Subject: Suction motor for our new wet and dry vacuum cleaner

Hello,

We are bringing out a wet and dry cleaner for homes and small workshops. We need its built-in vacuum motor: a mains electric motor and its suction fan, delivered as one unit. We plan 300,000 a year and can pay about 16 euros each, ex works.

On 230 V, 50 Hz it must pull at least 20 kPa with the hose sealed and move at least 45 litres a second with the inlet open. It may draw no more than 1,300 W.

The air it pumps is often damp and sometimes carries spray. Users also block the hose for minutes at a time, and the motor must survive that. Live parts must stay dry. Metal that the wet air reaches must not become live if one layer of insulation fails. IEC 60335-2-2 applies.

The unit stands inlet down on the tank lid and seals on a foam ring 10 mm thick, 70 mm inside and 130 mm outside. It has a space 170 mm across and 195 mm high, and may weigh 2.5 kg. Four 10-16 thread-cutting screws, equally spaced on a 117.5 mm circle, hold it from above and reach up to 16 mm into it. The exhaust goes into the open chamber round the unit; no pipe connects there. The user can reach the unit's top face when changing the filter, so the 12 mm test finger must not get in there.

Anything that wears out within 1,000 hours must be renewable by a service shop with a screwdriver, without opening the fan.

The motor works that will build it has two limits. Its presses deliver one finished piece a stroke, and its assembly line has no station for measuring and choosing shims.

Please send us your proposal.

Regards,
Purchasing, floor care

# The design

**Which motor, and how many stages**

Suction comes from impeller tip speed. An induction motor on 50 Hz turns at 3,000 rpm at most. For a tip speed of 150 m/s it would need an impeller almost a metre across. A brushless motor reaches the speed, but its inverter would take too much of 16 euros. So I choose a series motor with brushes. It runs straight off the mains, and speeds up by itself when the hose is blocked.

With impellers 122 mm across and an estimated 23,800 rpm sealed, the tips run at π × 0.122 × 397 = 152 m/s. The reference pressure is 1.2 × 152² = 27.7 kPa, and a simple stage turns somewhat under half of that into suction. Two stages should therefore clear 20 kPa, though suction thins the air and eats into the margin. At an estimated 11.5 kPa a stage, one stage at the same speed would need 122 × √(20 / 11.5) = 161 mm for 20 kPa, and the exhaust passage and shell round it don't fit in 170. Spinning a 122 mm stage a third faster instead would raise its stress by three quarters. A third stage adds another 25 mm pitch to a 175 mm unit and breaks the height limit. Two it is.

**Keeping wet air off the windings**

The cheapest layout blows the working air through the motor. Here that would wet the windings, and a blocked hose would stop the cooling. I keep two air paths. The working air leaves through 40 louvres round the fan housing. A 70 mm fan at the top draws separate air through a grille and over the commutator and windings. A spiral housing would need its own casing and an outlet that nobody connects to, so the louvres are lanced in a shell that I need anyway.

The fan end bracket is the wall between wet and dry. Its 3 mm floor is closed except at the shaft, and the screw holes end blind. A turned spacer with two slinger fins runs inside a skirt with 0.35 mm radial clearance, ahead of a rubber-sealed bearing.

**The fan section**

Each impeller is a flat back disc, a coned inlet disc and eight curved blades, riveted, all in aluminium 5052. At 23,800 rpm a plain disc of this size sees about 51 MPa at its bore (0.825 × 2,700 × 152²), well under the sheet's yield of roughly 190 MPa. The lug slots, the blades' pull and fatigue aren't in that sum, so the riveted impeller's strength isn't shown; it needs a stress calculation and an overspeed test. The 7 degree cone narrows the passage from 8.5 mm at the blade's nose to 4.2 at its tip, which limits open flow and so the power drawn.

A 2 mm lip at each 40 mm eye runs inside the shell's 42.8 mm hole with 0.8 mm of radial gap. A radial gap hardly changes when the suction dishes the shell; a face gap would close. Eight return vanes behind a baffle lead the first stage's air inward to the second.

Both shells are 0.6 mm galvanised steel, drawn and painted. At 24 kPa the air can press on the 144 mm inlet face with up to 390 N, so that face is coned 3 mm outward. Over the foam ring's width the slope is 2.2 mm, which 10 mm of foam can follow.

**Two insulations on a wet shaft**

The C45 shaft reaches from the wet impellers to the live windings. Pressing the armature straight on it is cheapest, but then one failed slot liner makes the impellers live. I mould a phenolic sleeve on the knurled shaft, 1.37 mm thick under the stack, and press stack and commutator on that. The stack's fit is only 0.01 to 0.03 mm, as a thin sleeve gives little, so its seat is skimmed to each lot's bore.

Both brackets are phenolic as well. Zinc castings would break the mass limit: the fan end bracket alone, at roughly 120 cm³, would gain over half a kilo. Aluminium would meet the limit but conducts. The mouldings get one degree of draft, and the bearing seat and two locating pegs of each are machined in one set-up. That centres the 42 mm armature in the 43 mm stator bore.

**Iron, copper and brushes**

Armature and stator are stacks of 60 sheets, 0.5 mm thick. Cutting the armature sheet from the stator's window would save steel, but it yields two pieces a stroke, which these presses can't deliver. I accept the scrap. The armature sheets interlock by dimples; the stator sheets are welded along four seams.

Glass-filled nylon insulators line the field slots. Brass terminals cut through the enamel as they are pushed in, so the field wires need no solder.

Brushes are what wears. Each 8 × 9 × 28 mm carbon sits with its spring in a folded brass guide inside a nylon holder. With the cap off and the guide's plug pulled, one screw frees the holder and it slides out sideways. The spring gives about 3.6 N new and 1.6 N after 16 mm of wear.

**Taking up the length**

The front bearing is held both ways under a retainer. The rear one slides in its seat, and a wave washer rated at 30 N takes up the stack's ±0.25 mm, so nobody selects shims. One plain shim, the same in every motor, keeps the washer off the plastic. The eyes pull the rotor toward the inlet with about 12 kPa × 13.3 cm² = 16 N a stage, so with the rotor's weight of about 6 N the front bearing carries some 68 N.

**Making and buying**

At 300,000 a year dies and moulds pay. Flat discs are blanked; blades, vanes, laminations, the cooling fan and the brass parts come from progressive dies. Insulators, holders, cap and grille are injection moulded. The shaft and the two impeller spacers are turned from bar. I buy the 608 bearings, commutator, carbons, chokes, thermal protector, wire, slot liners, washers, screws and nuts.

**Order of assembly**

The armature is built on its sleeve, wound, resin-bonded and balanced; the field is wound on its stack. The front bearing and retainer go into the fan end bracket, then armature, field and top bracket, drawn together by two 75 mm screws. Brush cartridges follow. From the other end go the slinger, second impeller, spacer, inner shell with its vanes, first impeller and nut, while a 6 mm spanner holds the shaft's flats. Then come the cooling fan, a trim of the rotor's balance, the outer shell, the cap and the grille.

**Against the brief**

- Sealed suction, 20 kPa: I estimate 22.9; to be tested.
- Open flow, 45 L/s: estimate 55; to be tested.
- Power, 1,300 W: estimate 1,100; to be tested.
- Blocked hose: cooling doesn't depend on it, and a protector opens at 130 °C; the heat run, front bearing included, is to be done.
- Dry live parts, single-fault insulation and IEC 60335-2-2: designed for, to be tested. The shells aren't earthed and rely on bracket and sleeve. The cleaner must keep the damp exhaust, which enters the same chamber, away from the grille; this stays open until the buyer confirms a partition.
- Width 170 mm: met, 150.3 over the louvres. Height 195: met, 175. Mass 2.5 kg: met, 2.2.
- Foam ring: met; the face is unbroken from 70 to 130 mm.
- Screws: met, four blind holes 18 mm deep on 117.5 mm.
- Exhaust without a pipe: met, the 40 louvres open straight into the chamber.
- Test finger: met at the top face; the grille's slots are 3.6 mm wide and its centre hole 6 mm. The plugs beside the cap need a guard in the cleaner.
- Service: access to the brushes met; brush and bearing life to be tested.
- One piece a stroke, no shim selection: met.
- Volume: every process suits 300,000 a year; line capacity isn't checked.
- Price: not costed; parts and labour must be priced against the 16 euros. The brushed motor, pressed shells and solderless field terminals serve it.

Weak spots: with stack, brackets and bearings all at their limits, the preload may range from 11 to 49 N. The armature's fit depends on the bore punch repeating within about 0.01 mm in a lot, which a die trial must prove. With the hose sealed, 23,800 rpm is above the usual catalogue limit of about 22,000 for a 608 bearing with rubbing seals, so the bearings need their maker's approval at up to 49 + 32 + 6 = 87 N, or seals that don't rub, and then a life test. If either lasts under 1,000 hours the brief is missed, as renewing it takes more than a screwdriver, and the front one also opens the fan.

design.py (build123d, millimetres) builds the pieces and their assembly, and ends with product, the parts list, where each made piece names the folder of its shop programs. Its other words: bodies: what moves as one, the first standing still; joins: how the copies of a body hold; joints: a tree, each at 0 in the pose drawn; followers: pushed along until they touch; springs: their two ends; cables: drawn only; order: each copy with the way it comes from, and how far; show: about six seconds of the product at work; stands: false if it is held, hung or bolted down; mounted: what a wall, door or bench holds; part_of: the larger machine; in_place: wound, tied or threaded where it sits; yearly: how many are made in a year; spec: the ratings, loads, sizes and flows of such a product. Part 1 of 2:

FILE: design.py
"""Two-stage peripheral bypass vacuum motor, 230 V, 1100 W.

Heights (_Z) run along the shaft from the inlet face. The brushes lie along x, the poles along y.
Seen from the grille, the rotor turns clockwise. It is a built-in unit: the cleaner has the switch, the fuse,
the cord grip, and the shroud that guards the terminals and the inlet.
"""
from math import atan2, cos, degrees, radians, sin, sqrt, tan

from build123d import *


UP = (Align.CENTER, Align.CENTER, Align.MIN)
DOWN = (Align.CENTER, Align.CENTER, Align.MAX)
DRAFT, PIN_DRAFT = 1, 0.6
FIT = 0.08  # interference of press fits in nylon, on the diameter

# Fan shells
SHEET, PAINT, SHELL_FIT = 0.6, 0.02, 0.02  # the shells are painted all over, and their two coats bring the bare fit to 0.1
SHELL_R, SHELL_H, SHELL_CORNER, SHELL_FLARE, FLARE_Z, FLARE_H = 72, 34, 6, 0.6, 32, 1.5
INLET_D, LAND_R, LAND_H = 42.8, 24, 1.4  # inlet, in a raised land that closes round the impeller's eye lip
CONE_H, MOUTH_R = 3, 31  # the inlet face is coned outward to this ring, which stiffens it against the suction
STAGE = 25  # from one impeller to the next
INNER_CORNER = 3
LOUVRES, LOUVRE_Z, LOUVRE_LONG, LOUVRE_R, LOUVRE_SUNK, LOUVRE_WALL, LOUVRE_SLANT = 40, 41.5, 9.5, 6.5, 3.4, 0.8 * SHEET, 10  # the hoods stretch the sheet by a fifth
CRIMP_W, CRIMP_H, CRIMP_IN = 5, 1.5, 0.6
STAKE_Z, STAKE_ANGLE, STAKE_R, STAKE_IN = 30, 120, 2, 0.6  # two dimples lock the shells together

# Impellers and return vanes
IMPELLER_Z, IMPELLER_D, EYE_D, BACK_T = 3.3, 122, 40, 0.8
EYE_LIP, EYE_BEND = 2, 2 * SHEET  # the eye's drawn lip runs in the shell's inlet and checks the leak back
BLADES, BLADE_H, BLADE_TAPER = 8, 9, 7  # the inlet disc is coned by this angle, so that the passage narrows toward the rim and limits the motor's load
BLADE = (30, 48, -155, -82, 0.8, (0.1, 0.4, 0.68, 0.91))  # its centre's distance from the shaft, radius, first and last angle, sheet, places of the lugs
VANE = (35, 35, -138, -55, SHEET, (0.22, 0.78))
LUG_W, LUG_PLAY, LUG_SPREAD, LUG_HEAD_H = 6, 0.2, 1, 0.4  # only the end lugs get heads; those between bear flush in their slots
BAFFLE_D, BAFFLE_HOLE = 126, 26
SPACER_D, SPACER_WAIST, SPACER_NECK, SPACER_FLANGE = 24, 14, 12, 2.5
SLINGER_H, SLINGER_GROOVE, SLINGER_ROOT = 5.6, 2, 19  # the flanged spacer throws water off two fins
UNBALANCE = 0.15  # g mm that may stay in an impeller: grade G6.3 at 19,000 rpm
LIP_OUT = EYE_D / 2 + SHEET
BACK_Z = IMPELLER_Z + SHEET + BLADE_H
SPACER_Z = BACK_Z + BACK_T

# Fan end bracket
DISH_Z, FLOOR, RIM_Z, RIM_TOP, RIM_R = 47.5, 3, 57, 68, 72.7
WELL_R, GROOVE_IN, GROOVE_OUT, GROOVE_Z, RIM_RIBS = 63.7, 66.5, 69.8, 53, 12
NOTCH_W, NOTCH_X = 9, 70.7
MOUNT_CIRCLE, MOUNT_HOLE, MOUNT_DEEP, MOUNT_BOSS = 117.5, 3.8, 18, 7.8  # for 10-16 thread-cutting screws
SEAT_IN, SEAT_OUT, SEAT_Y, SEAT_RIB_Y = 38, 44, 23.5, 21
BEARING_BORE, BEARING_D, BEARING_W, BEARING_INNER = 8, 22, 7, 12.5  # bearing 608-2RS
SOCKET_R, RELIEF_D = 14.5, 18.5
HUB_Z, SKIRT_Z, SKIRT_T, LABYRINTH = 45, 40, 2.5, 0.35  # hub and skirt close round the slinger with this gap
RETAINER_T, RETAINER_X = 1.2, 17.5
RETAINER_Z = DISH_Z + BEARING_W
SCREW_D, SCREW_PILOT, SCREW_CLEAR = 2.9, 2.5, 3.2  # ST2.9 thread-cutting screws
CLAMP_D, CLAMP_PILOT, CLAMP_L, CLAMP_HEAD = 4.2, 3.7, 75, 8  # ST4.2 thread-cutting screws

# Stator
STACK_Z, LAMINATIONS, LAMINATION = 70.5, 60, 0.5
STACK = LAMINATIONS * LAMINATION  # the die parts the stack by its height, within 0.25, so a sheet more or less may go into it
STACK_TOP = STACK_Z + STACK
STATOR_X, STATOR_Y, STATOR_R = 39.5, 38.5, 48.5
VEE_TOP, VEE_FLOOR, VEE_Y, SEAM_ANGLE = 15.5, 5, 34, 38
BORE_R, SHOE_R, WINDOW_R, POLE_X, TIP_Y = 21.5, 24, 31.5, 11, 11.5
HOLE_X, HOLE_Y, HOLE_D = 34.8, 13, 4.5  # two holes for screws and two for pegs
PEG_D, PEG_H, PEG_TIP, PEG_MOULDED = 4.47, 4, 3.5, 4.9  # the pegs are milled in one set-up with the bearing seat, and centre it
PLATE, PLATE_Y, LINER, COIL_W, BULGE_R = 2.5, 24, 0.9, 13, 34.3
CREEPAGE = 2  # along a surface from enamelled wire to iron, at the least
POST_R, POST_ANGLE, POST_W, POST_T, POST_H, POST_CAVITY, POST_SLIT = 45.4, 50, 6.8, 5.1, 14.5, 7, 1.1
ANCHOR_W, ANCHOR_H, ANCHOR_SLIT_X, GUIDE_PIN = 17, 5.5, 6, (35, 29.5)  # on the front insulator
ARC_END, ARC_TIP = 22.5, 1.5
ARC = [(38.8, ARC_END), (38.3, 28.5), (34, 35), (27, 39.8), (17, 42), (0, 43.3)]  # half the terminal insulator's curved edge
JOG_X, JOG_H, JOG_IN, JOG_OUT = 7, 4, 37, 42.5  # its middle steps up from the stack and carries the ear
EAR_Y, EAR_W, EAR_FROM, EAR_TO, EAR_T, EAR_CORNER = 44.5, 8, 40.5, 48.2, 4, 3
BRASS, TAB_W, TAB_L, TAB_HOLE, TAB_HOLE_AT, TAB_BEVEL = 0.5, 2.8, 6.5, 1.2, 1.6, 0.6  # push-on tab 2.8 x 0.5 with its detent hole, DIN 46244
FOOT_W, FOOT_T, FOOT_H = 4.4, 2.2, 4.5  # the terminal's foot
FIELD_WIRE, FORK_W, FORK_H, FORK_MOUTH, TOOTH_L, TOOTH_H = 0.63, 0.45, 2.8, 1.3, 1.5, 0.3  # its fork cuts through the enamel and its teeth bite the post
EARTH_X, RING_D, RING_T, RING_L, RING_BARREL, LOCK_T = -35.2, 6, 0.8, 11, 3.2, 0.6  # earth screw in the stack, under the far leg

# Armature
ROTOR_R, CORE_D, SLOTS = 21, 10, 12
CORE_BORE, CORE_FIT = 12.7, 0.03  # the thin sleeve gives little, so the fit is light: the seat is skimmed to each lot's bore, 0.01 to 0.03 tight
COMM_BORE, COMM_FIT = 12.5, 0.05  # no tighter, for the commutator's brittle body
SLEEVE_D, COMM_SEAT_D = CORE_BORE + CORE_FIT, COMM_BORE + COMM_FIT
SLEEVE_Z, SLEEVE_END, COLLAR_D = 56, 137, 16  # a second insulation round the shaft, which reaches into wet air
SLOT_X, SLOT_R, SLOT_TOP, SLOT_MOUTH = 14.3, 2, 19.3, 2
DIMPLES, DIMPLE_R, DIMPLE_D, DIMPLE_H, DIMPLE_FIT = 3, 9.5, 2, 0.25, 0.02  # each sheet's pegs are pressed into the next one's pits, so the stack leaves the die in one piece
FILM, WEDGE_T, WEDGE_W, STAR_T, STAR_HUB_R, END_TURN = 0.2, 0.5, 5.9, CREEPAGE, COLLAR_D / 2, 8
STAR_BORE, WIRE_R = SLEEVE_D - FIT, SLOT_TOP - FILM - WEDGE_T
COMM_Z, COMM_L, COMM_R, BARS, HOOK_R = 116, 17, 14, 24, 16
REAR_Z, WAVE_H, SHIM, SEAT_LEAD = 138, 1.2, 0.5, 0.8  # the shim keeps the wave washer off the plastic
SHAFT_Z, THREAD_END, COOLER_Z, SHAFT_END, TAIL_D, SHAFT_PLAY = 1, 12, 155, 166, 6, 0.03
FLATS, FLATS_Z, TAIL_Z, RUN_OUT = 6, 150, 155.9, 1.5  # the flats take a 6 mm spanner while the impeller nut is tightened, and then key the cooling fan

# Commutator end bracket and brush gear
LEG_X, LEG_OUT, LEG_Y, WEB_X, RECESS_Y, SHELF_Z, POCKET_R = 30.8, 42, 18.8, 39.3, 7.6, 118.5, 16.5  # the legs fill the cap's side blocks, so that the air must pass the windings
TOE_Y, TOE_H = ARC_END - 0.3, 1.8  # closes the slit between cap and stack
CROWN_R, CROWN_Z, ROOF_R, GIRDER_T, CHEEK_Y, FLOOR_FROM = 20.5, 133.8, 38, 3.6, 10.4, 21
ARCH_W, ARCH_Z = 12, 130  # lets air across the commutator
PASS_Y, PASS_W, PASS_H = 4.2, 3.4, 10  # two slots for the leads in the far leg
BRUSH_Z, BRUSH_T, BRUSH_W, BRUSH_L, BRUSH_PLAY = 121.5, 8, 9, 28, 0.25
GUIDE_FROM, GUIDE_END, GUIDE_SIDE_END, GUIDE_SEAM, TAIL_HOLE = 16, 54, 52.5, 0.3, 1.4
GUIDE_Y = (BRUSH_T + BRUSH_PLAY) / 2 + BRASS
GUIDE_Z, GUIDE_TOP = BRUSH_Z - BRASS, BRUSH_Z + BRUSH_W + BRUSH_PLAY + BRASS
BRUSH_MID = (GUIDE_Z + GUIDE_TOP) / 2
BRUSH_TAB_Z = 111
HOLDER_FROM, HOLDER_T, HOLDER_PLAY, HOLDER_SCREW = 18, 2, 0.15, (37, -HOLE_Y)  # the screw stands outside the cooling fan
HOLDER_Y = GUIDE_Y + HOLDER_T
FIN_X, FIN_T, FIN_Y, FIN_TOP = 40.2, 1.6, 18.3, 136.8  # closes the gap over the leg
SEAT_TOP = REAR_Z + BEARING_W + WAVE_H + SHIM
BRIDGE_TOP = SEAT_TOP + 2.5
SPRING_D, SPRING_WIRE, SPRING_COILS, SPRING_FREE = 7.7, 0.5, 14, 42  # it fills the guide; 3.6 N new, 1.6 N after 16 mm of wear
TIE_Z, TIE_W, TIE_T, LEAD_D = 104.6, 2.5, 1, 2.2
BRUSH_BACK = sqrt(COMM_R**2 - BRUSH_T**2 / 4) + BRUSH_L

# Cooling fan
COOLER_BLADES, COOLER_R, COOLER_HUB_R, COOLER_BORE, COOLER_T, COOLER_PITCH, SPAR = 11, 35, 13.5, 8.05, 1.2, 25, 4.5
FLAP = [(15, 0), (33.5, 0), (31.5, 8), (15, 1.2)]  # along the spar, and across from the bend

# Cooling cap and grille
WALL, CAP_Z, SHOULDER_Z, CAP_TOP, GRILLE_TOP = 1.8, 102.5, 139, 168.3, 172
NECK_R, NECK_TOP_R, SKIRT_R, SKIRT_TOP_R, COVER_R, COVER_X = 38.6, 38.2, 41.5, 39.8, 43, 23
COVER_FLAT, BLOCK_X, BLOCK_Y, BOX_X, BOX_Y = 41.8, 45.5, 21, 61.5, 9.6
LIP_R, LIP_H, LIP_LEAD, BARB, HOOK_W, HOOK_T = 35.5, 6.5, 1, 0.7, 9, 1.1  # the grille snaps under this lip
GRILLE_T, GRILLE_RINGS, GRILLE_SLOT, SPOKE, SPOKE_ANGLE, GRILLE_EYE = 2.2, (10.7, 17.7, 24.7, 31.7), 3.6, 3.6, 30, 6
RIB_T, RIB_H, RIB_RING_R = 1.6, 4, 6.7  # under the spokes and round the nut
CAP_LUG_R, CAP_LUG_T, CAP_LUG_Z = 3, 1.5, STACK_TOP + JOG_H + EAR_T
CAP_SCREW_Z = CAP_LUG_Z + CAP_LUG_T


def block(x0, x1, y, z0, z1, draft=DRAFT):
    """A block from x0 to x1 and -y to y at z0, which narrows toward z1."""
    with BuildPart() as part:
        with BuildSketch(Plane.XY.offset(z0)):
            with Locations(((x0 + x1) / 2, 0)):
                Rectangle(x1 - x0, 2 * y)
        extrude(amount=abs(z1 - z0), dir=(0, 0, z1 - z0), taper=draft)
    return part.part


def boss(r, z0, z1, draft=DRAFT):
    """A round boss of radius r at z0, which narrows toward z1."""
    return turned((0, z0), (r, z0), (r - abs(z1 - z0) * tan(radians(draft)), z1), (0, z1))


def turned(*profile):
    with BuildPart() as part:
        with BuildSketch(Plane.XZ):
            Polygon(*profile, align=None)
        revolve(axis=Axis.Z)
    return part.part


def polar(r, angle):
    return r * cos(radians(angle)), r * sin(radians(angle))


def around(count):
    return [Rot(0, 0, 360 * k / count) for k in range(count)]


# ---------------------------------------------------------------- fan section

def shell_outline(mouth, corner, *wall):
    """Points and radii of a drawn shell's outside, from the axis to the rim."""
    points = [(0, LAND_H), (LAND_R, LAND_H), mouth, (wall[0][0], 0), *wall]
    return points, [3, 3, corner] + [1.5] * (len(wall) - 1)


def stepped(height):
    """The inner shell's outline, which widens from the outer shell's seat to the bracket's at this height."""
    return shell_outline((LAND_R + 2 * LAND_H, 0), INNER_CORNER, (STEP_R, height), (SHELL_R, height + STEP_H), (SHELL_R, RIM_Z - STAGE))


STEP_R, STEP_Z = SHELL_R - SHEET + SHELL_FIT / 2, FLARE_Z - STAGE + 0.1  # the outer shell's flare seats on this step
STEP_H = (SHELL_R - STEP_R) * FLARE_H / SHELL_FLARE
OUTER_OUTLINE = shell_outline((MOUTH_R, -CONE_H), SHELL_CORNER, (SHELL_R, FLARE_Z), (SHELL_R + SHELL_FLARE, FLARE_Z + FLARE_H), (SHELL_R + SHELL_FLARE, SHELL_H))
INNER_OUTLINE = stepped(STEP_Z)


def drawn_cup(outline):
    points, radii = outline
    with BuildPart() as cup:
        with BuildSketch(Plane.XZ):
            with BuildLine():
                FilletPolyline(points, radius=radii)
                offset(amount=SHEET, side=Side.LEFT)
            make_face()
        revolve(axis=Axis.Z)
        Cylinder(INLET_D / 2, 10, mode=Mode.SUBTRACT)
        split(bisect_by=Plane.XY.offset(points[-1][1]), keep=Keep.BOTTOM)
    return cup.part


def staked(cup, height, depth):
    """Dimples the wall whose outside lies this depth under the outer shell's."""
    ball = Pos(SHELL_R + STAKE_R - STAKE_IN, 0, height) * Rot(0, 90, 0)
    with BuildPart() as dimple:
        add(ball * Sphere(STAKE_R + depth + SHEET, mode=Mode.PRIVATE))
        Cylinder(SHELL_R - depth - SHEET / 2, SHELL_H, align=UP, mode=Mode.INTERSECT)
    with BuildPart() as shell:
        add(cup)
        with PolarLocations(0, 2, start_angle=STAKE_ANGLE):
            add(dimple.part)
            add(ball * Sphere(STAKE_R + depth, mode=Mode.PRIVATE), mode=Mode.SUBTRACT)
    return shell.part


def make_outer_shell():
    return staked(drawn_cup(OUTER_OUTLINE), STAKE_Z, 0)


def lug_places(curve):
    """Where the lugs of all blades stand, each with x across its blade."""
    centre, r, first, last, _, lugs = curve
    return [Rot(0, 0, 360 * k / BLADES) * Pos(centre, 0) * Rot(0, 0, first + f * (last - first)) * Pos(r, 0) for k in range(BLADES) for f in lugs]


def lug_slots(curve):
    *_, sheet, _ = curve
    with BuildSketch() as slots:
        with Locations(lug_places(curve)):
            SlotCenterToCenter(LUG_W, sheet + LUG_PLAY, rotation=90)
    return slots.sketch


def inner_cup(outline):
    """The inner shell with its slots for the vanes, without louvres, crimps and dimples."""
    with BuildPart() as cup:
        add(drawn_cup(outline))
        extrude(lug_slots(VANE), amount=LAND_H, mode=Mode.SUBTRACT)
    return cup.part


def hood(inset):
    """A quarter of a spheroid on the wall, which opens along the air's swirl."""
    with BuildPart() as part:
        with BuildSketch(Plane.YZ):
            Ellipse(LOUVRE_LONG - inset, LOUVRE_R - inset)
            Rectangle(LOUVRE_LONG, LOUVRE_LONG, align=Align.MIN, mode=Mode.INTERSECT)
        revolve(axis=Axis.Y, revolution_arc=180)
    return Pos(SHELL_R - LOUVRE_SUNK, -LOUVRE_LONG / 3, LOUVRE_Z - STAGE) * Rot(LOUVRE_SLANT, 0, 0) * part.part


def louvred(cup):
    with BuildPart() as outside:
        add(hood(0))
        Cylinder(SHELL_R - SHEET / 2, RIM_Z - STAGE, align=UP, mode=Mode.SUBTRACT)
    with BuildPart() as shell:
        add(cup)
        with PolarLocations(0, LOUVRES):
            add(outside.part)
            add(hood(LOUVRE_WALL), mode=Mode.SUBTRACT)
    return shell.part


def make_inner_shell():
    rim = RIM_Z - STAGE
    with BuildPart() as shell:
        add(louvred(staked(inner_cup(INNER_OUTLINE), STAKE_Z - STAGE, SHEET)))
        # the rim is dented into the bracket's two notches
        dent_x = SHELL_R - CRIMP_IN
        with PolarLocations(0, 2):
            add(block(dent_x - SHEET, SHELL_R - SHEET / 2, CRIMP_W / 2 + SHEET, rim - CRIMP_H, rim, 0))
            add(block(dent_x, SHELL_R + 1, CRIMP_W / 2, rim - CRIMP_H + SHEET, rim, 0), mode=Mode.SUBTRACT)
    return shell.part


def slotted_disc(d, hole, thick, curve):
    with BuildPart() as disc:
        with BuildSketch():
            Circle(d / 2)
            Circle(hole / 2, mode=Mode.SUBTRACT)
            add(lug_slots(curve), mode=Mode.SUBTRACT)
        extrude(amount=thick)
    return disc.part


def make_back_disc(bore=BEARING_BORE):
    return slotted_disc(IMPELLER_D, bore, BACK_T, BLADE)


def cone_rise(r, taper=BLADE_TAPER):
    """How far the inlet disc has closed on the back disc at this radius."""
    return (r - LIP_OUT) * tan(radians(taper))


def make_inlet_disc():
    rim = IMPELLER_D / 2
    with BuildPart() as disc:
        with BuildSketch(Plane.XZ):
            with BuildLine():
                FilletPolyline((LIP_OUT, -EYE_LIP), (LIP_OUT, 0), (rim, cone_rise(rim)), radius=EYE_BEND)
                offset(amount=SHEET, side=Side.LEFT)
            make_face()
        revolve(axis=Axis.Z)
        extrude(lug_slots(BLADE), amount=BLADE_H, mode=Mode.SUBTRACT)
    return disc.part


def make_baffle():
    return slotted_disc(BAFFLE_D, BAFFLE_HOLE, SHEET, VANE)


def lug_tail(sheet):
    """The length of lug that is upset into its head."""
    return LUG_HEAD_H * (sheet + LUG_SPREAD) / sheet


def curved_strip(curve, top_disc, taper=0, riveted=True):
    """A blade with lugs through the discs below and above it; the lower disc rises from z = 0 by the taper."""
    centre, r, first, last, sheet, lugs = curve
    lug, head, tail = degrees(LUG_W / r), sheet + LUG_SPREAD, lug_tail(sheet)
    bands = [(first, last - first, sheet, 0, BLADE_H)]
    for f in lugs:
        start = first + f * (last - first) - lug / 2
        if f in lugs[1:-1]:
            bands += [(start, lug, sheet, -SHEET, BLADE_H + top_disc)]
        elif riveted:
            bands += [(start, lug, sheet, -SHEET, BLADE_H + top_disc), (start, lug, head, -SHEET - LUG_HEAD_H, -SHEET),
                      (start, lug, head, BLADE_H + top_disc, BLADE_H + top_disc + LUG_HEAD_H)]
        else:
            bands += [(start, lug, sheet, -SHEET - tail, BLADE_H + top_disc + tail)]
    with BuildPart() as strip:
        for start, arc, thick, z0, z1 in bands:
            rim = [(SHELL_R, height + cone_rise(SHELL_R, taper) * (height <= 0)) for height in (z0, z1)]
            with BuildPart():
                with BuildSketch(Pos(centre, 0) * Rot(0, 0, start) * Plane.XZ.location):
                    with Locations((r, 0)):
                        Rectangle(thick, 4 * BLADE_H)
                revolve(axis=Axis((centre, 0, 0), (0, 0, 1)), revolution_arc=arc)
                add(turned((LIP_OUT, z0), *rim, (LIP_OUT, z1)), mode=Mode.INTERSECT)
    return strip.part


def make_impeller_blade():
    return curved_strip(BLADE, BACK_T, BLADE_TAPER)


def make_return_vane():
    return curved_strip(VANE, SHEET)


INTERSTAGE_L = STAGE - BACK_T
FLANGED_L = DISH_Z - STAGE - SPACER_Z


def make_interstage_spacer():
    bore, r, waist, length = BEARING_BORE / 2, SPACER_D / 2, SPACER_WAIST / 2, INTERSTAGE_L
    cone = SPACER_FLANGE + r - waist
    return turned((bore, 0), (r, 0), (r, SPACER_FLANGE), (waist, cone), (waist, length - cone), (r, length - SPACER_FLANGE), (r, length), (bore, length))


def make_flanged_spacer():
    bore, r, neck = BEARING_BORE / 2, SPACER_D / 2, SPACER_NECK / 2
    with BuildPart() as spacer:
        add(turned((bore, 0), (r, 0), (r, SLINGER_H), (neck, SLINGER_H), (neck, FLANGED_L), (bore, FLANGED_L)))
        with Locations((0, 0, (SLINGER_H - SLINGER_GROOVE) / 2)):
            add(ring(SLINGER_ROOT, SPACER_D, SLINGER_GROOVE), mode=Mode.SUBTRACT)
    return spacer.part


# ---------------------------------------------------------------- brackets

CLAMPS = [(HOLE_X, HOLE_Y), (-HOLE_X, -HOLE_Y)]
PEGS = [(HOLE_X, -HOLE_Y), (-HOLE_X, HOLE_Y)]


def notch():
    return block(NOTCH_X - 0.2, RIM_R + 3, NOTCH_W / 2, RIM_TOP, RIM_Z - CRIMP_H)


def peg(face, sense, d):
    """Stands on a bracket's face and enters the stack with a tapered tip."""
    tip = face + sense * PEG_H
    return turned((0, face), (d / 2, face), (d / 2, tip - sense * (d - PEG_TIP)), (PEG_TIP / 2, tip), (0, tip))

def make_fan_bracket(peg_d=PEG_D):
    floor, seat, spigot = DISH_Z + FLOOR, BEARING_D / 2, SHELL_R - SHEET - PAINT
    neck, skirt = SPACER_NECK / 2 + LABYRINTH, SPACER_D / 2 + LABYRINTH
    with BuildPart() as bracket:
        add(turned((neck, HUB_Z), (neck, DISH_Z - 0.5), (RELIEF_D / 2, DISH_Z - 0.5), (RELIEF_D / 2, DISH_Z), (seat, DISH_Z), (seat, RETAINER_Z),
                   (SOCKET_R, RETAINER_Z), (SOCKET_R + 0.3, floor), (WELL_R - 0.4, floor), (WELL_R, RIM_TOP), (GROOVE_IN, RIM_TOP),
                   (GROOVE_IN + 0.3, GROOVE_Z), (GROOVE_OUT - 0.5, GROOVE_Z), (GROOVE_OUT, RIM_TOP), (RIM_R - 0.7, RIM_TOP), (RIM_R - 0.2, RIM_TOP - 0.5),
                   (RIM_R, RIM_Z), (spigot, RIM_Z), (spigot, RIM_Z - 3), (spigot - 0.2, DISH_Z), (RETAINER_X + 6, DISH_Z), (RETAINER_X + 3, HUB_Z),
                   (skirt + SKIRT_T + 0.2, HUB_Z), (skirt + SKIRT_T, SKIRT_Z), (skirt + 0.1, SKIRT_Z), (skirt, HUB_Z)))
        with PolarLocations(0, RIM_RIBS):
            add(block(GROOVE_IN - 1, GROOVE_OUT + 1, 0.9, GROOVE_Z, RIM_TOP, 0.6))
        with PolarLocations(0, 2):
            add(block(NOTCH_X - 2.2, spigot - 0.6, NOTCH_W / 2 + 1.8, GROOVE_Z, RIM_TOP))  # wall behind the crimp's notch
            add(notch(), mode=Mode.SUBTRACT)
            # seat for the stack, with its ribs
            add(block(SEAT_IN, SEAT_OUT + 0.4, SEAT_Y + 0.4, floor, STACK_Z))
            for y in (-SEAT_RIB_Y, SEAT_RIB_Y):
                add(Pos(0, y) * block(SEAT_OUT - 2, SEAT_OUT + 2.4, 1.4, floor, STACK_Z - 1))
            for y in (-HOLE_Y, HOLE_Y):
                add(Pos(HOLE_X, y) * boss(4.6, floor, STACK_Z))
                add(Pos(SEAT_OUT - 2.3, 0.6 * y) * boss(1.1, STACK_Z, STACK_Z - 3), mode=Mode.SUBTRACT)
            add(Pos(-25, STATOR_Y + 1.9) * block(-4.5, 4.5, 1.8, floor, STACK_Z + 1.5))  # post beside the stack
            add(Pos(RETAINER_X, 0) * boss(3.8, floor, RETAINER_Z))
        with PolarLocations(0, 4, start_angle=45):
            add(Pos(MOUNT_CIRCLE / 2, 0) * boss(MOUNT_BOSS / 2 + 0.3, floor, RIM_TOP))
            add(block(MOUNT_CIRCLE / 2, WELL_R + 1, 2.2, floor, RIM_TOP - 2))
            add(block(SOCKET_R - 1, MOUNT_CIRCLE / 2, 1.2, floor, floor + 2.5))  # floor rib
        with PolarLocations(MOUNT_CIRCLE / 2, 4, start_angle=45):
            add(boss(MOUNT_HOLE / 2 + 0.1, RIM_TOP, RIM_TOP - MOUNT_DEEP, PIN_DRAFT), mode=Mode.SUBTRACT)
        with Locations(PEGS):
            add(peg(STACK_Z, 1, peg_d))
        with Locations(CLAMPS):
            add(boss(CLAMP_PILOT / 2, STACK_Z, GUIDE_TOP - CLAMP_L - 1.5, PIN_DRAFT), mode=Mode.SUBTRACT)
        with PolarLocations(RETAINER_X, 2):
            add(boss(SCREW_PILOT / 2, RETAINER_Z, DISH_Z - 0.6, PIN_DRAFT), mode=Mode.SUBTRACT)
    return bracket.part


def retainer_outline():
    with BuildSketch() as outline:
        Circle(SOCKET_R)
        SlotCenterToCenter(2 * RETAINER_X, 9)
        fillet(outline.vertices().filter_by(lambda v: 4 < abs(v.Y) < 5 and abs(v.X) < SOCKET_R), 2)
    return outline.sketch


def make_bearing_retainer():
    with BuildPart() as retainer:
        extrude(retainer_outline(), amount=RETAINER_T)
        Hole(RELIEF_D / 2)
        with PolarLocations(RETAINER_X, 2):
            Hole(SCREW_CLEAR / 2)
    return retainer.part


def bridge_form():
    """The commutator end bracket as seen from the grille, solid down to the stack: four girders carry a crown from leg to leg."""
    girder = LEG_Y - 0.4 - GIRDER_T / 2
    with BuildPart() as span:
        add(boss(CROWN_R, STACK_TOP, BRIDGE_TOP))
        for y, half in ((0, CHEEK_Y), (girder, GIRDER_T / 2), (-girder, GIRDER_T / 2)):
            add(Pos(0, y) * block(-LEG_X - 1.2, LEG_X + 1.2, half, STACK_TOP, BRIDGE_TOP, PIN_DRAFT))
        add(turned((0, STACK_TOP), (ROOF_R, STACK_TOP), (ROOF_R, CROWN_Z + 1), (SOCKET_R + 0.5, BRIDGE_TOP), (0, BRIDGE_TOP)), mode=Mode.INTERSECT)
    with BuildPart() as form:
        add(span.part)
        with PolarLocations(0, 2):
            add(block(LEG_X, LEG_OUT, LEG_Y, STACK_TOP, GUIDE_TOP))
            add(block(LEG_X + 0.5, STATOR_X, TOE_Y, STACK_TOP, STACK_TOP + TOE_H))
            add(block(FLOOR_FROM - 0.5, LEG_OUT + 1, HOLDER_Y + HOLDER_PLAY, GUIDE_Z, BRIDGE_TOP, -PIN_DRAFT), mode=Mode.SUBTRACT)  # channel for the holder
            add(Pos(HOLDER_SCREW) * boss(SCREW_PILOT / 2, GUIDE_TOP, GUIDE_TOP - 9, PIN_DRAFT), mode=Mode.SUBTRACT)
        with Locations(CLAMPS):
            add(boss(CLAMP_HEAD / 2 + 1.4, STACK_TOP, GUIDE_TOP))
            add(boss(HOLE_D / 2 + 0.35, GUIDE_TOP, STACK_TOP, PIN_DRAFT), mode=Mode.SUBTRACT)
            add(boss(CLAMP_HEAD / 2 + 0.6, GUIDE_TOP, BRIDGE_TOP, -PIN_DRAFT), mode=Mode.SUBTRACT)
    return form.part


def make_commutator_bracket(peg_d=PEG_D):
    seat, bore = BEARING_D / 2, SPACER_NECK / 2 + 0.75
    with BuildPart() as bridge:
        add(bridge_form())
        add(block(-LEG_X, LEG_X, PLATE_Y, STACK_TOP, SHELF_Z), mode=Mode.SUBTRACT)  # room for the windings
        add(block(-WEB_X, WEB_X, RECESS_Y, STACK_TOP, SHELF_Z), mode=Mode.SUBTRACT)
        add(block(-FLOOR_FROM, FLOOR_FROM, HOLDER_Y + HOLDER_PLAY + 0.7, SHELF_Z, CROWN_Z), mode=Mode.SUBTRACT)  # the holders pass under the crown
        add(block(-ARCH_W / 2, ARCH_W / 2, PLATE_Y, SHELF_Z, ARCH_Z), mode=Mode.SUBTRACT)
        for y in (-PASS_Y, PASS_Y):
            add(Pos(0, y) * block(-LEG_OUT - 1, -LEG_X, PASS_W / 2, STACK_TOP, STACK_TOP + PASS_H, PIN_DRAFT), mode=Mode.SUBTRACT)
        add(turned((0, SHELF_Z), (POCKET_R, SHELF_Z), (POCKET_R - 0.3, CROWN_Z + 1), (seat + 2, REAR_Z), (seat + SEAT_LEAD / 2, REAR_Z), (seat, REAR_Z + SEAT_LEAD),
                   (seat, SEAT_TOP), (bore, SEAT_TOP), (bore, BRIDGE_TOP), (0, BRIDGE_TOP)), mode=Mode.SUBTRACT)
        with Locations(PEGS):
            add(peg(STACK_TOP, -1, peg_d))
    return bridge.part


# ---------------------------------------------------------------- field

def stator_outline():
    with BuildSketch() as outline:
        Rectangle(2 * STATOR_X, 2 * STATOR_Y)
        Circle(STATOR_R, mode=Mode.INTERSECT)
        with PolarLocations(0, 2):
            Polygon((-VEE_TOP, STATOR_Y), (-VEE_FLOOR, VEE_Y), (VEE_FLOOR, VEE_Y), (VEE_TOP, STATOR_Y), align=None, mode=Mode.SUBTRACT)
        x, y = polar(STATOR_R + 0.6, SEAM_ANGLE)
        with GridLocations(2 * x, 2 * y, 2, 2):
            Circle(1.3, mode=Mode.SUBTRACT)  # grooves for the weld seams
    return outline.sketch


def stator_window():
    with BuildSketch() as poles:
        Circle(SHOE_R)
        Rectangle(2 * POLE_X, 3 * WINDOW_R)
        Rectangle(2 * WINDOW_R, 2 * TIP_Y, mode=Mode.SUBTRACT)
        Circle(BORE_R, mode=Mode.SUBTRACT)
    with BuildSketch() as window:
        Circle(WINDOW_R)
        add(poles.sketch, mode=Mode.SUBTRACT)
        fillet(window.vertices().filter_by(lambda v: abs(v.Y) > 1), 0.4)
    return window.sketch


def make_stator_lamination():  # the strip is bought with its insulating coat
    with BuildPart() as lamination:
        with BuildSketch():
            add(stator_outline())
            add(stator_window(), mode=Mode.SUBTRACT)
            with Locations(CLAMPS + PEGS):
                Circle(HOLE_D / 2, mode=Mode.SUBTRACT)
            with Locations((EARTH_X, PASS_Y)):
                Circle(SCREW_PILOT / 2, mode=Mode.SUBTRACT)
        extrude(amount=LAMINATION)
    return lamination.part


def coil_slot(inset, from_y, corner):
    with BuildSketch() as section:
        Circle(WINDOW_R - inset)
        Circle(SHOE_R + inset, mode=Mode.SUBTRACT)
        with Locations((POLE_X + inset, from_y)):
            Rectangle(WINDOW_R, WINDOW_R, align=Align.MIN, mode=Mode.INTERSECT)
        fillet(section.vertices().sort_by(Axis.Y)[-2:], corner)
    return section.sketch


def coil_slots(inset, from_y, z0):
    """Both slots beside one pole, from z0 down to the middle of the stack."""
    with BuildPart() as slots:
        with BuildSketch(Plane.XY.offset(z0)):
            add(coil_slot(inset, from_y, 0.5))
        extrude(amount=z0 + STACK / 2 - 0.2, dir=(0, 0, -1), taper=0.6)
        mirror(about=Plane.YZ)
    return slots.part


def coil_bores():
    return coil_slots(LINER + 0.03, TIP_Y - 2, PLATE)


def insulator(plate):
    """Lines one pole and its two slots, and holds the end of its coil between two walls."""
    with BuildPart() as part:
        with BuildSketch():
            add(plate)
            Circle(WINDOW_R + 1)
            Circle(BORE_R + 0.5, mode=Mode.SUBTRACT)
            with Locations((0, TIP_Y)):
                Rectangle(2 * STATOR_R, STATOR_R, align=(Align.CENTER, Align.MIN), mode=Mode.INTERSECT)
        extrude(amount=PLATE)
        add(coil_slots(0.03, TIP_Y, 0))
        add(coil_bores(), mode=Mode.SUBTRACT)
        for inner, high in ((BORE_R + 0.8, 10), (BULGE_R + 0.1, 7)):
            with BuildSketch(Plane.XY.offset(PLATE)):
                Circle(inner + 2.2)
                Circle(inner, mode=Mode.SUBTRACT)
                Rectangle(2 * POLE_X - 2, STATOR_Y, align=(Align.CENTER, Align.MIN), mode=Mode.INTERSECT)
            extrude(amount=high, taper=DRAFT)
    return part.part


def make_front_insulator():
    x, y = GUIDE_PIN
    with BuildSketch() as plate:
        with Locations((0, (PLATE_Y + STATOR_Y) / 2)):
            Rectangle(2 * STATOR_X, STATOR_Y - PLATE_Y)
        Circle(STATOR_R, mode=Mode.INTERSECT)
    with BuildPart() as part:
        add(insulator(plate.sketch))
        # the winder anchors its wire in this block and leads it round the two pins
        add(Pos(0, STATOR_Y - 1.8) * block(-ANCHOR_W / 2, ANCHOR_W / 2, 1.7, PLATE, ANCHOR_H))
        add(Pos(-ANCHOR_SLIT_X, STATOR_Y) * block(-0.9, 0.9, 1.8, ANCHOR_H, 0), mode=Mode.SUBTRACT)
        with Locations((x, y), (-x, y)):
            add(boss(1.3, PLATE, ANCHOR_H))
    return part.part


POSTS = [Rot(0, 0, angle) * Pos(POST_R, 0) for angle in (POST_ANGLE, 180 - POST_ANGLE)]
FOOT_BOTTOM = POST_H - POST_CAVITY - FOOT_H
ANVIL = FOOT_BOTTOM + FORK_H / 2  # the coil's wire lies across the post at this height


def jog_room():
    """The hollow under the terminal insulator's raised middle and its ear."""
    return Pos(0, JOG_IN + JOG_X) * block(-JOG_X, JOG_X, JOG_X, 0, JOG_H, 3)


def make_terminal_insulator():
    with BuildSketch() as plate:
        with BuildLine():
            rim = Spline(*ARC, *[(-x, y) for x, y in ARC[-2::-1]])
            Line(rim @ 1, rim @ 0)
        make_face()
        fillet(plate.vertices(), ARC_TIP)
    with BuildPart() as part:
        add(insulator(plate.sketch))
        with Locations(Rot(0, 0, 90)):
            add(block(JOG_IN - WALL, JOG_OUT, JOG_X + PLATE, PLATE, JOG_H + PLATE))
            add(block(EAR_FROM, EAR_TO, EAR_W / 2, JOG_H, JOG_H + EAR_T))
        fillet(part.edges().filter_by(lambda e: e.center().Y > EAR_TO - 1 and abs(e.center().X) > 1), EAR_CORNER)
        add(jog_room(), mode=Mode.SUBTRACT)
        with Locations((0, EAR_Y, JOG_H + EAR_T)):
            Hole(SCREW_PILOT / 2)
        with Locations(POSTS):
            add(block(-POST_T / 2, POST_T / 2, POST_W / 2, PLATE, POST_H, PIN_DRAFT))
            add(block(-1.6, 1.6, FOOT_W / 2 + 0.15, POST_H, POST_H - POST_CAVITY, PIN_DRAFT), mode=Mode.SUBTRACT)  # takes the receptacle
            add(block((FIT - FOOT_T) / 2, (FOOT_T - FIT) / 2, FOOT_W / 2 + 0.05, POST_H - POST_CAVITY, FOOT_BOTTOM, 0), mode=Mode.SUBTRACT)
            add(block(-POST_T, POST_T, POST_SLIT / 2, ANVIL, POST_H, -PIN_DRAFT), mode=Mode.SUBTRACT)
    return part.part


def tab_outline():
    """A push-on tab from its shoulder at y = 0 to its bevelled tip."""
    with BuildSketch() as tab:
        Rectangle(TAB_W, TAB_L, align=(Align.CENTER, Align.MIN))
        chamfer(tab.vertices().group_by(Axis.Y)[-1], TAB_BEVEL)
        with Locations((0, TAB_L - TAB_HOLE_AT)):
            Circle(TAB_HOLE / 2, mode=Mode.SUBTRACT)
    return tab.sketch


FORK = [(-FORK_MOUTH / 2, 0), (FORK_MOUTH / 2, 0), (FORK_W / 2, 0.8), (FORK_W / 2, FORK_H), (-FORK_W / 2, FORK_H), (-FORK_W / 2, 0.8)]
TEETH = [(TOOTH_H, 0), (0, TOOTH_L - 0.3), (0, TOOTH_L), (TOOTH_H, TOOTH_L), (0, 2 * TOOTH_L)]  # into the cheek's edge, and along it


def make_field_terminal():
    """A tab on a channel-shaped foot. Pushed into its post after winding, it takes the wire in its fork."""
    with BuildPart() as terminal:
        with BuildSketch() as channel:
            Rectangle(FOOT_T, FOOT_W)
            fillet(channel.vertices().group_by(Axis.X)[-1], 2 * BRASS)
            with Locations((-BRASS - 1, 0)):
                RectangleRounded(FOOT_T + 2, FOOT_W - 2 * BRASS, BRASS, mode=Mode.SUBTRACT)
        extrude(amount=FOOT_H - 1)
        with BuildSketch(Plane.YZ.offset(FOOT_T / 2 - BRASS)):
            Rectangle(FOOT_W - 4 * BRASS, FOOT_H, align=(Align.CENTER, Align.MIN))
            with Locations((0, FOOT_H)):
                add(tab_outline())
        extrude(amount=BRASS)
        with BuildSketch(Plane.YZ):
            Polygon(*FORK, align=None)
        extrude(amount=FOOT_T, mode=Mode.SUBTRACT)
        with BuildSketch(Plane.XZ):
            with Locations((-FOOT_T / 2, 0)):
                Polygon(*TEETH, (-1, 2 * TOOTH_L), (-1, 0), align=None)
        extrude(amount=FOOT_W, both=True, mode=Mode.SUBTRACT)
    return terminal.part


COIL_INSET = LINER + 0.25 + FILM
COIL_IN, COIL_OUT = SHOE_R + COIL_INSET, WINDOW_R - COIL_INSET


def make_field_liner():
    """Covers the gap where the two insulators meet in a slot."""
    with BuildPart() as liner:
        with BuildSketch():
            add(coil_slot(COIL_INSET - FILM, TIP_Y + 0.5, 0.3))
            add(coil_slot(COIL_INSET, TIP_Y - 2, 0.05), mode=Mode.SUBTRACT)
        extrude(amount=STACK / 2 + PLATE, both=True)
    return liner.part


def make_field_coil():
    core_x, long = POLE_X + COIL_INSET, STACK + 2 * PLATE
    with BuildPart() as coil:
        with BuildSketch(Plane.XZ.offset(-TIP_Y - CREEPAGE)):
            RectangleRounded(2 * (core_x + COIL_W), long + 2 * COIL_W, COIL_W)
            Rectangle(2 * core_x, long, mode=Mode.SUBTRACT)
        extrude(amount=-WINDOW_R)
        with BuildSketch(Plane.XZ):
            with Locations((COIL_IN, 0)):
                Rectangle(COIL_OUT - COIL_IN, long + COIL_W, align=(Align.MIN, Align.CENTER))
            with Locations((COIL_IN, (long + COIL_W) / 2), (COIL_IN, -(long + COIL_W) / 2)):
                RectangleRounded(BULGE_R - COIL_IN, COIL_W - 0.2, 2.5, align=(Align.MIN, Align.CENTER))  # the end turns bulge outward
        revolve(axis=Axis.Z, revolution_arc=180, mode=Mode.INTERSECT)
    return coil.part


PROTECTOR_L, PROTECTOR_T = 15, 3.2


def make_thermal_protector():
    with BuildPart() as protector:
        with BuildSketch(Plane.XZ):
            RectangleRounded(5.5, PROTECTOR_T, 1.3)
        extrude(amount=PROTECTOR_L / 2, both=True)
    return protector.part


# ---------------------------------------------------------------- armature

SLOT_SLOPE = 180 / SLOTS
SLOT_PLACES = [Rot(0, 0, (2 * k + 1) * SLOT_SLOPE) for k in range(SLOTS)]


def slot_section(inset, top):
    """A round-bottomed slot between parallel-sided teeth."""
    r = SLOT_R - inset
    dx, dy = polar(r, 90 + SLOT_SLOPE)
    half = dy + (top - SLOT_X - dx) * tan(radians(SLOT_SLOPE))
    with BuildSketch() as section:
        with BuildLine():
            Polyline((SLOT_X + dx, -dy), (top, -half), (top, half), (SLOT_X + dx, dy))
            ThreePointArc((SLOT_X + dx, dy), (SLOT_X - r, 0), (SLOT_X + dx, -dy))
        make_face()
    return section.sketch


def rotor_slot():
    with BuildSketch() as slot:
        add(slot_section(0, SLOT_TOP))
        with Locations((SLOT_TOP + 1, 0)):
            Rectangle(4, SLOT_MOUTH)
        fillet(slot.vertices().filter_by(lambda v: abs(v.X - SLOT_TOP) < 0.01), 0.25)
    return slot.sketch


def slotted_core(r, thick, bore=CORE_BORE):
    with BuildPart() as core:
        with BuildSketch():
            Circle(r)
            Circle(bore / 2, mode=Mode.SUBTRACT)
            with Locations(SLOT_PLACES):
                add(rotor_slot(), mode=Mode.SUBTRACT)
        extrude(amount=thick)
    return core.part


def make_armature_lamination():  # the strip is bought with its insulating coat
    with BuildPart() as lamination:
        add(slotted_core(ROTOR_R, LAMINATION))
        with PolarLocations(DIMPLE_R, DIMPLES, start_angle=90):
            Cylinder(DIMPLE_D / 2, DIMPLE_H, align=UP, mode=Mode.SUBTRACT)
            with Locations((0, 0, LAMINATION)):
                Cylinder((DIMPLE_D + DIMPLE_FIT) / 2, DIMPLE_H, align=UP)
    return lamination.part


def make_end_star():
    with BuildPart() as star:
        add(slotted_core(ROTOR_R - 0.3, STAR_T, STAR_BORE))
        add(boss(STAR_HUB_R, STAR_T, STAR_T + END_TURN))
        Hole(STAR_BORE / 2)
        with PolarLocations(DIMPLE_R, DIMPLES, start_angle=90):
            Cylinder(DIMPLE_D / 2 + 0.1, 2 * DIMPLE_H, align=UP, mode=Mode.SUBTRACT)
        add(boss(STAR_BORE / 2, 3, STAR_T + END_TURN, -0.6), mode=Mode.SUBTRACT)
    return star.part


SLOT_L = STACK + 2 * STAR_T


def make_slot_liner():
    """Its two lips turn in under the tooth tips and lap the wedge by more than the creepage."""
    with BuildPart() as liner:
        with BuildSketch() as section:
            add(slot_section(0, SLOT_TOP))
            fillet(section.vertices().group_by(Axis.X)[-1], 0.3)
            add(slot_section(FILM, SLOT_TOP - FILM), mode=Mode.SUBTRACT)
            with Locations((SLOT_TOP, 0)):
                Rectangle(4 * FILM, SLOT_MOUTH, mode=Mode.SUBTRACT)
        extrude(amount=SLOT_L)
    return liner.part


def make_slot_wedge():
    with BuildPart() as wedge:
        Box(WEDGE_W, SLOT_L, WEDGE_T, align=Align.MIN)
    return wedge.part


def make_armature_winding():
    front, rear = STACK_Z - STAR_T, STACK_TOP + STAR_T
    with BuildPart() as winding:
        with BuildSketch(Plane.XY.offset(front)):
            with Locations(SLOT_PLACES):
                add(slot_section(FILM + 0.02, WIRE_R))
        extrude(amount=SLOT_L)
        with BuildSketch(Plane.XZ) as ends:
            Polygon((STAR_HUB_R, front), (STAR_HUB_R, front - END_TURN), (WIRE_R, front - END_TURN), (WIRE_R, front), align=None)
            fillet(ends.vertices().group_by(Axis.Y)[0].sort_by(Axis.X)[-1], 7)
            # the rear end narrows to the commutator's hooks
            Polygon((STAR_HUB_R, rear), (WIRE_R, rear), (WIRE_R, rear + 6), (HOOK_R - 0.5, COMM_Z), (COMM_R - 1, COMM_Z), (STAR_HUB_R, rear + END_TURN - 1), align=None)
        revolve(axis=Axis.Z)
    return winding.part

def make_commutator():
    with BuildPart() as commutator:
        Cylinder(COMM_R, COMM_L, align=UP)
        with PolarLocations(COMM_R, BARS, start_angle=180 / BARS):
            Box(1.6, 0.5, COMM_L, align=UP, mode=Mode.SUBTRACT)  # undercut mica
        with PolarLocations(COMM_R, BARS):
            Box(2 * (HOOK_R - COMM_R), 1.4, 2, align=UP)  # hooks
        Hole(COMM_BORE / 2)
    return commutator.part


SEAT_R, FAN_SEAT_R, CORE_R = BEARING_BORE / 2 + 0.003, (BEARING_BORE - SHAFT_PLAY) / 2, CORE_D / 2
KNURL = (STACK_Z - 2, COMM_Z + COMM_L)
REAR_SEAT_END = REAR_Z + BEARING_W + 1


def make_shaft():
    m8, m6 = BEARING_BORE / 2, TAIL_D / 2
    with BuildPart() as shaft:
        add(turned((0, SHAFT_Z), (m8 - 0.8, SHAFT_Z), (m8, SHAFT_Z + 0.8), (m8, THREAD_END), (FAN_SEAT_R, THREAD_END + 0.5), (FAN_SEAT_R, DISH_Z - 2),
                   (SEAT_R, DISH_Z - 1), (SEAT_R, RETAINER_Z), (CORE_R, RETAINER_Z), (CORE_R, REAR_Z), (SEAT_R, REAR_Z), (SEAT_R, REAR_SEAT_END),
                   (FAN_SEAT_R, REAR_SEAT_END + 1), (FAN_SEAT_R, TAIL_Z), (m6 - 0.02, TAIL_Z), (m6, TAIL_Z + RUN_OUT), (m6, SHAFT_END - 0.7), (m6 - 0.7, SHAFT_END), (0, SHAFT_END)))
        with PolarLocations(0, 2):
            add(block(FLATS / 2, CORE_R, CORE_R, FLATS_Z, TAIL_Z, 0), mode=Mode.SUBTRACT)
    return shaft.part


SLEEVE_SEAT = STACK_Z - STAR_T - END_TURN, STACK_TOP + STAR_T + END_TURN + 1


def make_shaft_sleeve(stock=0):
    """Moulded on the knurled shaft and skimmed true to it. Stars and stack pass the commutator's seat freely and are pressed up to the collar."""
    core, comm, (collar_top, step) = SLEEVE_D / 2 + stock, COMM_SEAT_D / 2 + stock, SLEEVE_SEAT
    return turned((CORE_R, SLEEVE_Z), (CORE_R + 1, SLEEVE_Z), (COLLAR_D / 2, SLEEVE_Z + 2), (COLLAR_D / 2, collar_top - 0.1), (core, collar_top), (core, step), (comm, step + 2),
                  (comm, SLEEVE_END - 1), (COMM_SEAT_D / 2 - 0.3, SLEEVE_END), (CORE_R, SLEEVE_END))


def cooler_bore():
    with BuildSketch() as bore:
        Circle(COOLER_BORE / 2)
        Rectangle(FLATS + 0.1, 2 * COOLER_BORE, mode=Mode.INTERSECT)
    return bore.sketch


def cooler_spider(r):
    with BuildSketch() as spider:
        with PolarLocations(0, COOLER_BLADES):
            Rectangle(r + 1, SPAR, align=(Align.MIN, Align.CENTER))
        Circle(COOLER_HUB_R)
        Circle(r, mode=Mode.INTERSECT)
    return spider.sketch


def make_cooling_fan():
    """Each blade is a flap bent down from the trailing edge of a spar."""
    hinge = Axis((0, 0, -COOLER_T), (-1, 0, 0))
    with BuildPart() as blade:
        with BuildSketch(Plane.XZ):
            with Locations((FLAP[0][0], 0)):
                Rectangle(FLAP[1][0] - FLAP[0][0], COOLER_T, align=Align.MIN)
        revolve(axis=hinge, revolution_arc=COOLER_PITCH)
        with BuildSketch(Pos(hinge.position) * Rot(-COOLER_PITCH, 0, 0) * Pos(-hinge.position)):
            Polygon(*FLAP, align=None)
        extrude(amount=COOLER_T)
    with BuildPart() as fan:
        extrude(cooler_spider(COOLER_R), amount=COOLER_T)
        with PolarLocations(0, COOLER_BLADES):
            add(Pos(0, SPAR / 2) * blade.part)
        extrude(cooler_bore(), amount=COOLER_T, mode=Mode.SUBTRACT)
    return fan.part


# ---------------------------------------------------------------- brush gear

def make_brush_guide():
    """A tube with its seam underneath. The end flap seats the spring, takes the brush's tail in its hole, and runs on down as the tab."""
    shoulder = BRUSH_TAB_Z + TAB_L
    with BuildPart() as guide:
        with BuildSketch(Plane.YZ.offset(GUIDE_FROM)):
            with Locations((0, BRUSH_MID)):
                RectangleRounded(2 * GUIDE_Y, GUIDE_TOP - GUIDE_Z, 2 * BRASS)
                RectangleRounded(BRUSH_T + BRUSH_PLAY, BRUSH_W + BRUSH_PLAY, BRASS, mode=Mode.SUBTRACT)
                Rectangle(GUIDE_SEAM, BRUSH_W, align=(Align.CENTER, Align.MAX), mode=Mode.SUBTRACT)
        extrude(amount=GUIDE_SIDE_END - GUIDE_FROM)
        with BuildSketch(Plane.XZ):
            with BuildLine():
                FilletPolyline((GUIDE_SIDE_END, GUIDE_TOP - BRASS), (GUIDE_END, GUIDE_TOP - BRASS), (GUIDE_END, shoulder), radius=BRASS)
                offset(amount=BRASS, side=Side.LEFT)
            make_face()
        extrude(amount=GUIDE_Y - 2 * BRASS, both=True)
        with BuildSketch(Plane.YZ.offset(GUIDE_END)):
            with Locations(Pos(0, shoulder) * Rot(0, 0, 180)):
                add(tab_outline())
        extrude(amount=BRASS)
        with Locations(Pos(GUIDE_END, 0, BRUSH_MID) * Rot(0, 90, 0)):
            Cylinder(TAIL_HOLE / 2, 4 * BRASS, mode=Mode.SUBTRACT)
    return guide.part


def make_brush_holder():
    """Grips the guide, and with it slides into the bracket as one cartridge."""
    back, top, (x, y) = GUIDE_END + BRASS, GUIDE_TOP + HOLDER_T, HOLDER_SCREW
    with BuildPart() as holder:
        add(block(HOLDER_FROM, back + HOLDER_T, HOLDER_Y, GUIDE_TOP, GUIDE_Z, PIN_DRAFT))
        add(block(HOLDER_FROM - 1, back + 0.05, GUIDE_Y - FIT / 2, GUIDE_TOP, BRUSH_MID, 0), mode=Mode.SUBTRACT)
        add(block(HOLDER_FROM - 1, back + 0.05, GUIDE_Y - FIT / 2, BRUSH_MID, GUIDE_Z, -2), mode=Mode.SUBTRACT)
        add(block(GUIDE_END, back + 2 * HOLDER_T, TAIL_HOLE + 0.5, GUIDE_TOP, GUIDE_Z, -PIN_DRAFT), mode=Mode.SUBTRACT)  # room for the tail's solder
        add(block(HOLDER_FROM, back + HOLDER_T, HOLDER_Y, GUIDE_TOP, top))
        add(Pos(0, -FIN_Y / 2) * block(x - 4, FIN_X + 0.5, FIN_Y / 2 - 0.2, GUIDE_TOP, top))  # ear for the screw
        add(block(FIN_X, FIN_X + FIN_T, FIN_Y, GUIDE_TOP, FIN_TOP))
        with Locations((x, y, top)):
            Hole(SCREW_CLEAR / 2)
    return holder.part


def make_carbon_brush():
    with BuildPart() as carbon:
        with Locations((BRUSH_BACK, 0)):
            Box(BRUSH_L, BRUSH_T, BRUSH_W, align=(Align.MAX, Align.CENTER, Align.MIN))
        chamfer(carbon.edges().filter_by(Axis.X), 0.4)
        Cylinder(COMM_R, BRUSH_W, align=UP, mode=Mode.SUBTRACT)
    return carbon.part


def make_brush_spring():
    return ring(SPRING_D - 2 * SPRING_WIRE, SPRING_D, GUIDE_END - BRUSH_BACK)


# ---------------------------------------------------------------- cap and grille

def cap_form(inset=0):
    """The outside of the cooling cap, or with an inset the room in it."""
    top = SHOULDER_Z - inset
    with BuildPart() as covers:
        add(boss(COVER_R - inset, CAP_Z, top))
        add(block(inset - COVER_X, COVER_X - inset, COVER_FLAT - inset, CAP_Z, top), mode=Mode.INTERSECT)
    with BuildPart() as form:
        neck_top = CAP_TOP - (LIP_H if inset else 0)
        add(turned((0, CAP_Z), (SKIRT_R - inset, CAP_Z), (SKIRT_TOP_R - inset, top), (NECK_R - inset, top), (NECK_TOP_R - inset, neck_top), (0, neck_top)))
        add(covers.part)
        for x, y in ((BLOCK_X, BLOCK_Y), (BOX_X, BOX_Y)):
            add(block(inset - x, x - inset, y - inset, CAP_Z, top))
        if not inset:
            edges = form.edges().filter_by(GeomType.LINE).filter_by(lambda e: abs(e.center().X) > BLOCK_X - 1 and e.length > 30 and abs(e.center().Z - top) > 5)
            fillet(edges.filter_by(lambda e: abs(e.center().X) > BOX_X - 1 or abs(e.center().Y) > BLOCK_Y - 1), 1)
            shoulder = form.faces().filter_by(Plane.XY).filter_by_position(Axis.Z, top, top).edges()
            fillet(shoulder, 0.5)
            for y in (-EAR_Y, EAR_Y):
                add(Pos(0, y) * boss(CAP_LUG_R + 0.1, CAP_Z, CAP_SCREW_Z))  # lugs for the screws
                add(Pos(0, y * (1 - 2.5 / EAR_Y)) * block(-CAP_LUG_R, CAP_LUG_R, 2.5, CAP_Z, CAP_SCREW_Z))
    return form.part


def make_cooling_cap():
    with BuildPart() as cap:
        add(cap_form())
        add(cap_form(WALL), mode=Mode.SUBTRACT)
        add(boss(LIP_R + 0.06, CAP_TOP - LIP_H, CAP_TOP, PIN_DRAFT), mode=Mode.SUBTRACT)
        add(boss(LIP_R + LIP_LEAD, CAP_TOP, CAP_TOP - 1.5 * LIP_LEAD, 45), mode=Mode.SUBTRACT)  # leads the grille's hooks in
        with Locations([turn * post for turn in around(2) for post in POSTS]):
            add(block(-POST_T - 3, 0, 0.9, CAP_Z, STACK_TOP + ANVIL + 1.2), mode=Mode.SUBTRACT)  # passes the coil's wire
        with PolarLocations(0, 2, start_angle=90):
            add(block(BLOCK_Y + 0.05, STATOR_R, STATOR_R, CAP_Z, STACK_TOP + PLATE, 0), mode=Mode.SUBTRACT)  # sits on the insulator
            add(block(BULGE_R, STATOR_R + 1, JOG_X + PLATE + 0.25, CAP_Z, STACK_TOP + JOG_H + PLATE + 0.2, 3), mode=Mode.SUBTRACT)
            add(block(BULGE_R, STATOR_R + 1, EAR_W / 2 + 0.5, CAP_Z, CAP_LUG_Z, 3), mode=Mode.SUBTRACT)
            add(Pos(EAR_Y, 0) * boss(SCREW_CLEAR / 2, CAP_Z, CAP_SCREW_Z, 0), mode=Mode.SUBTRACT)
    return cap.part
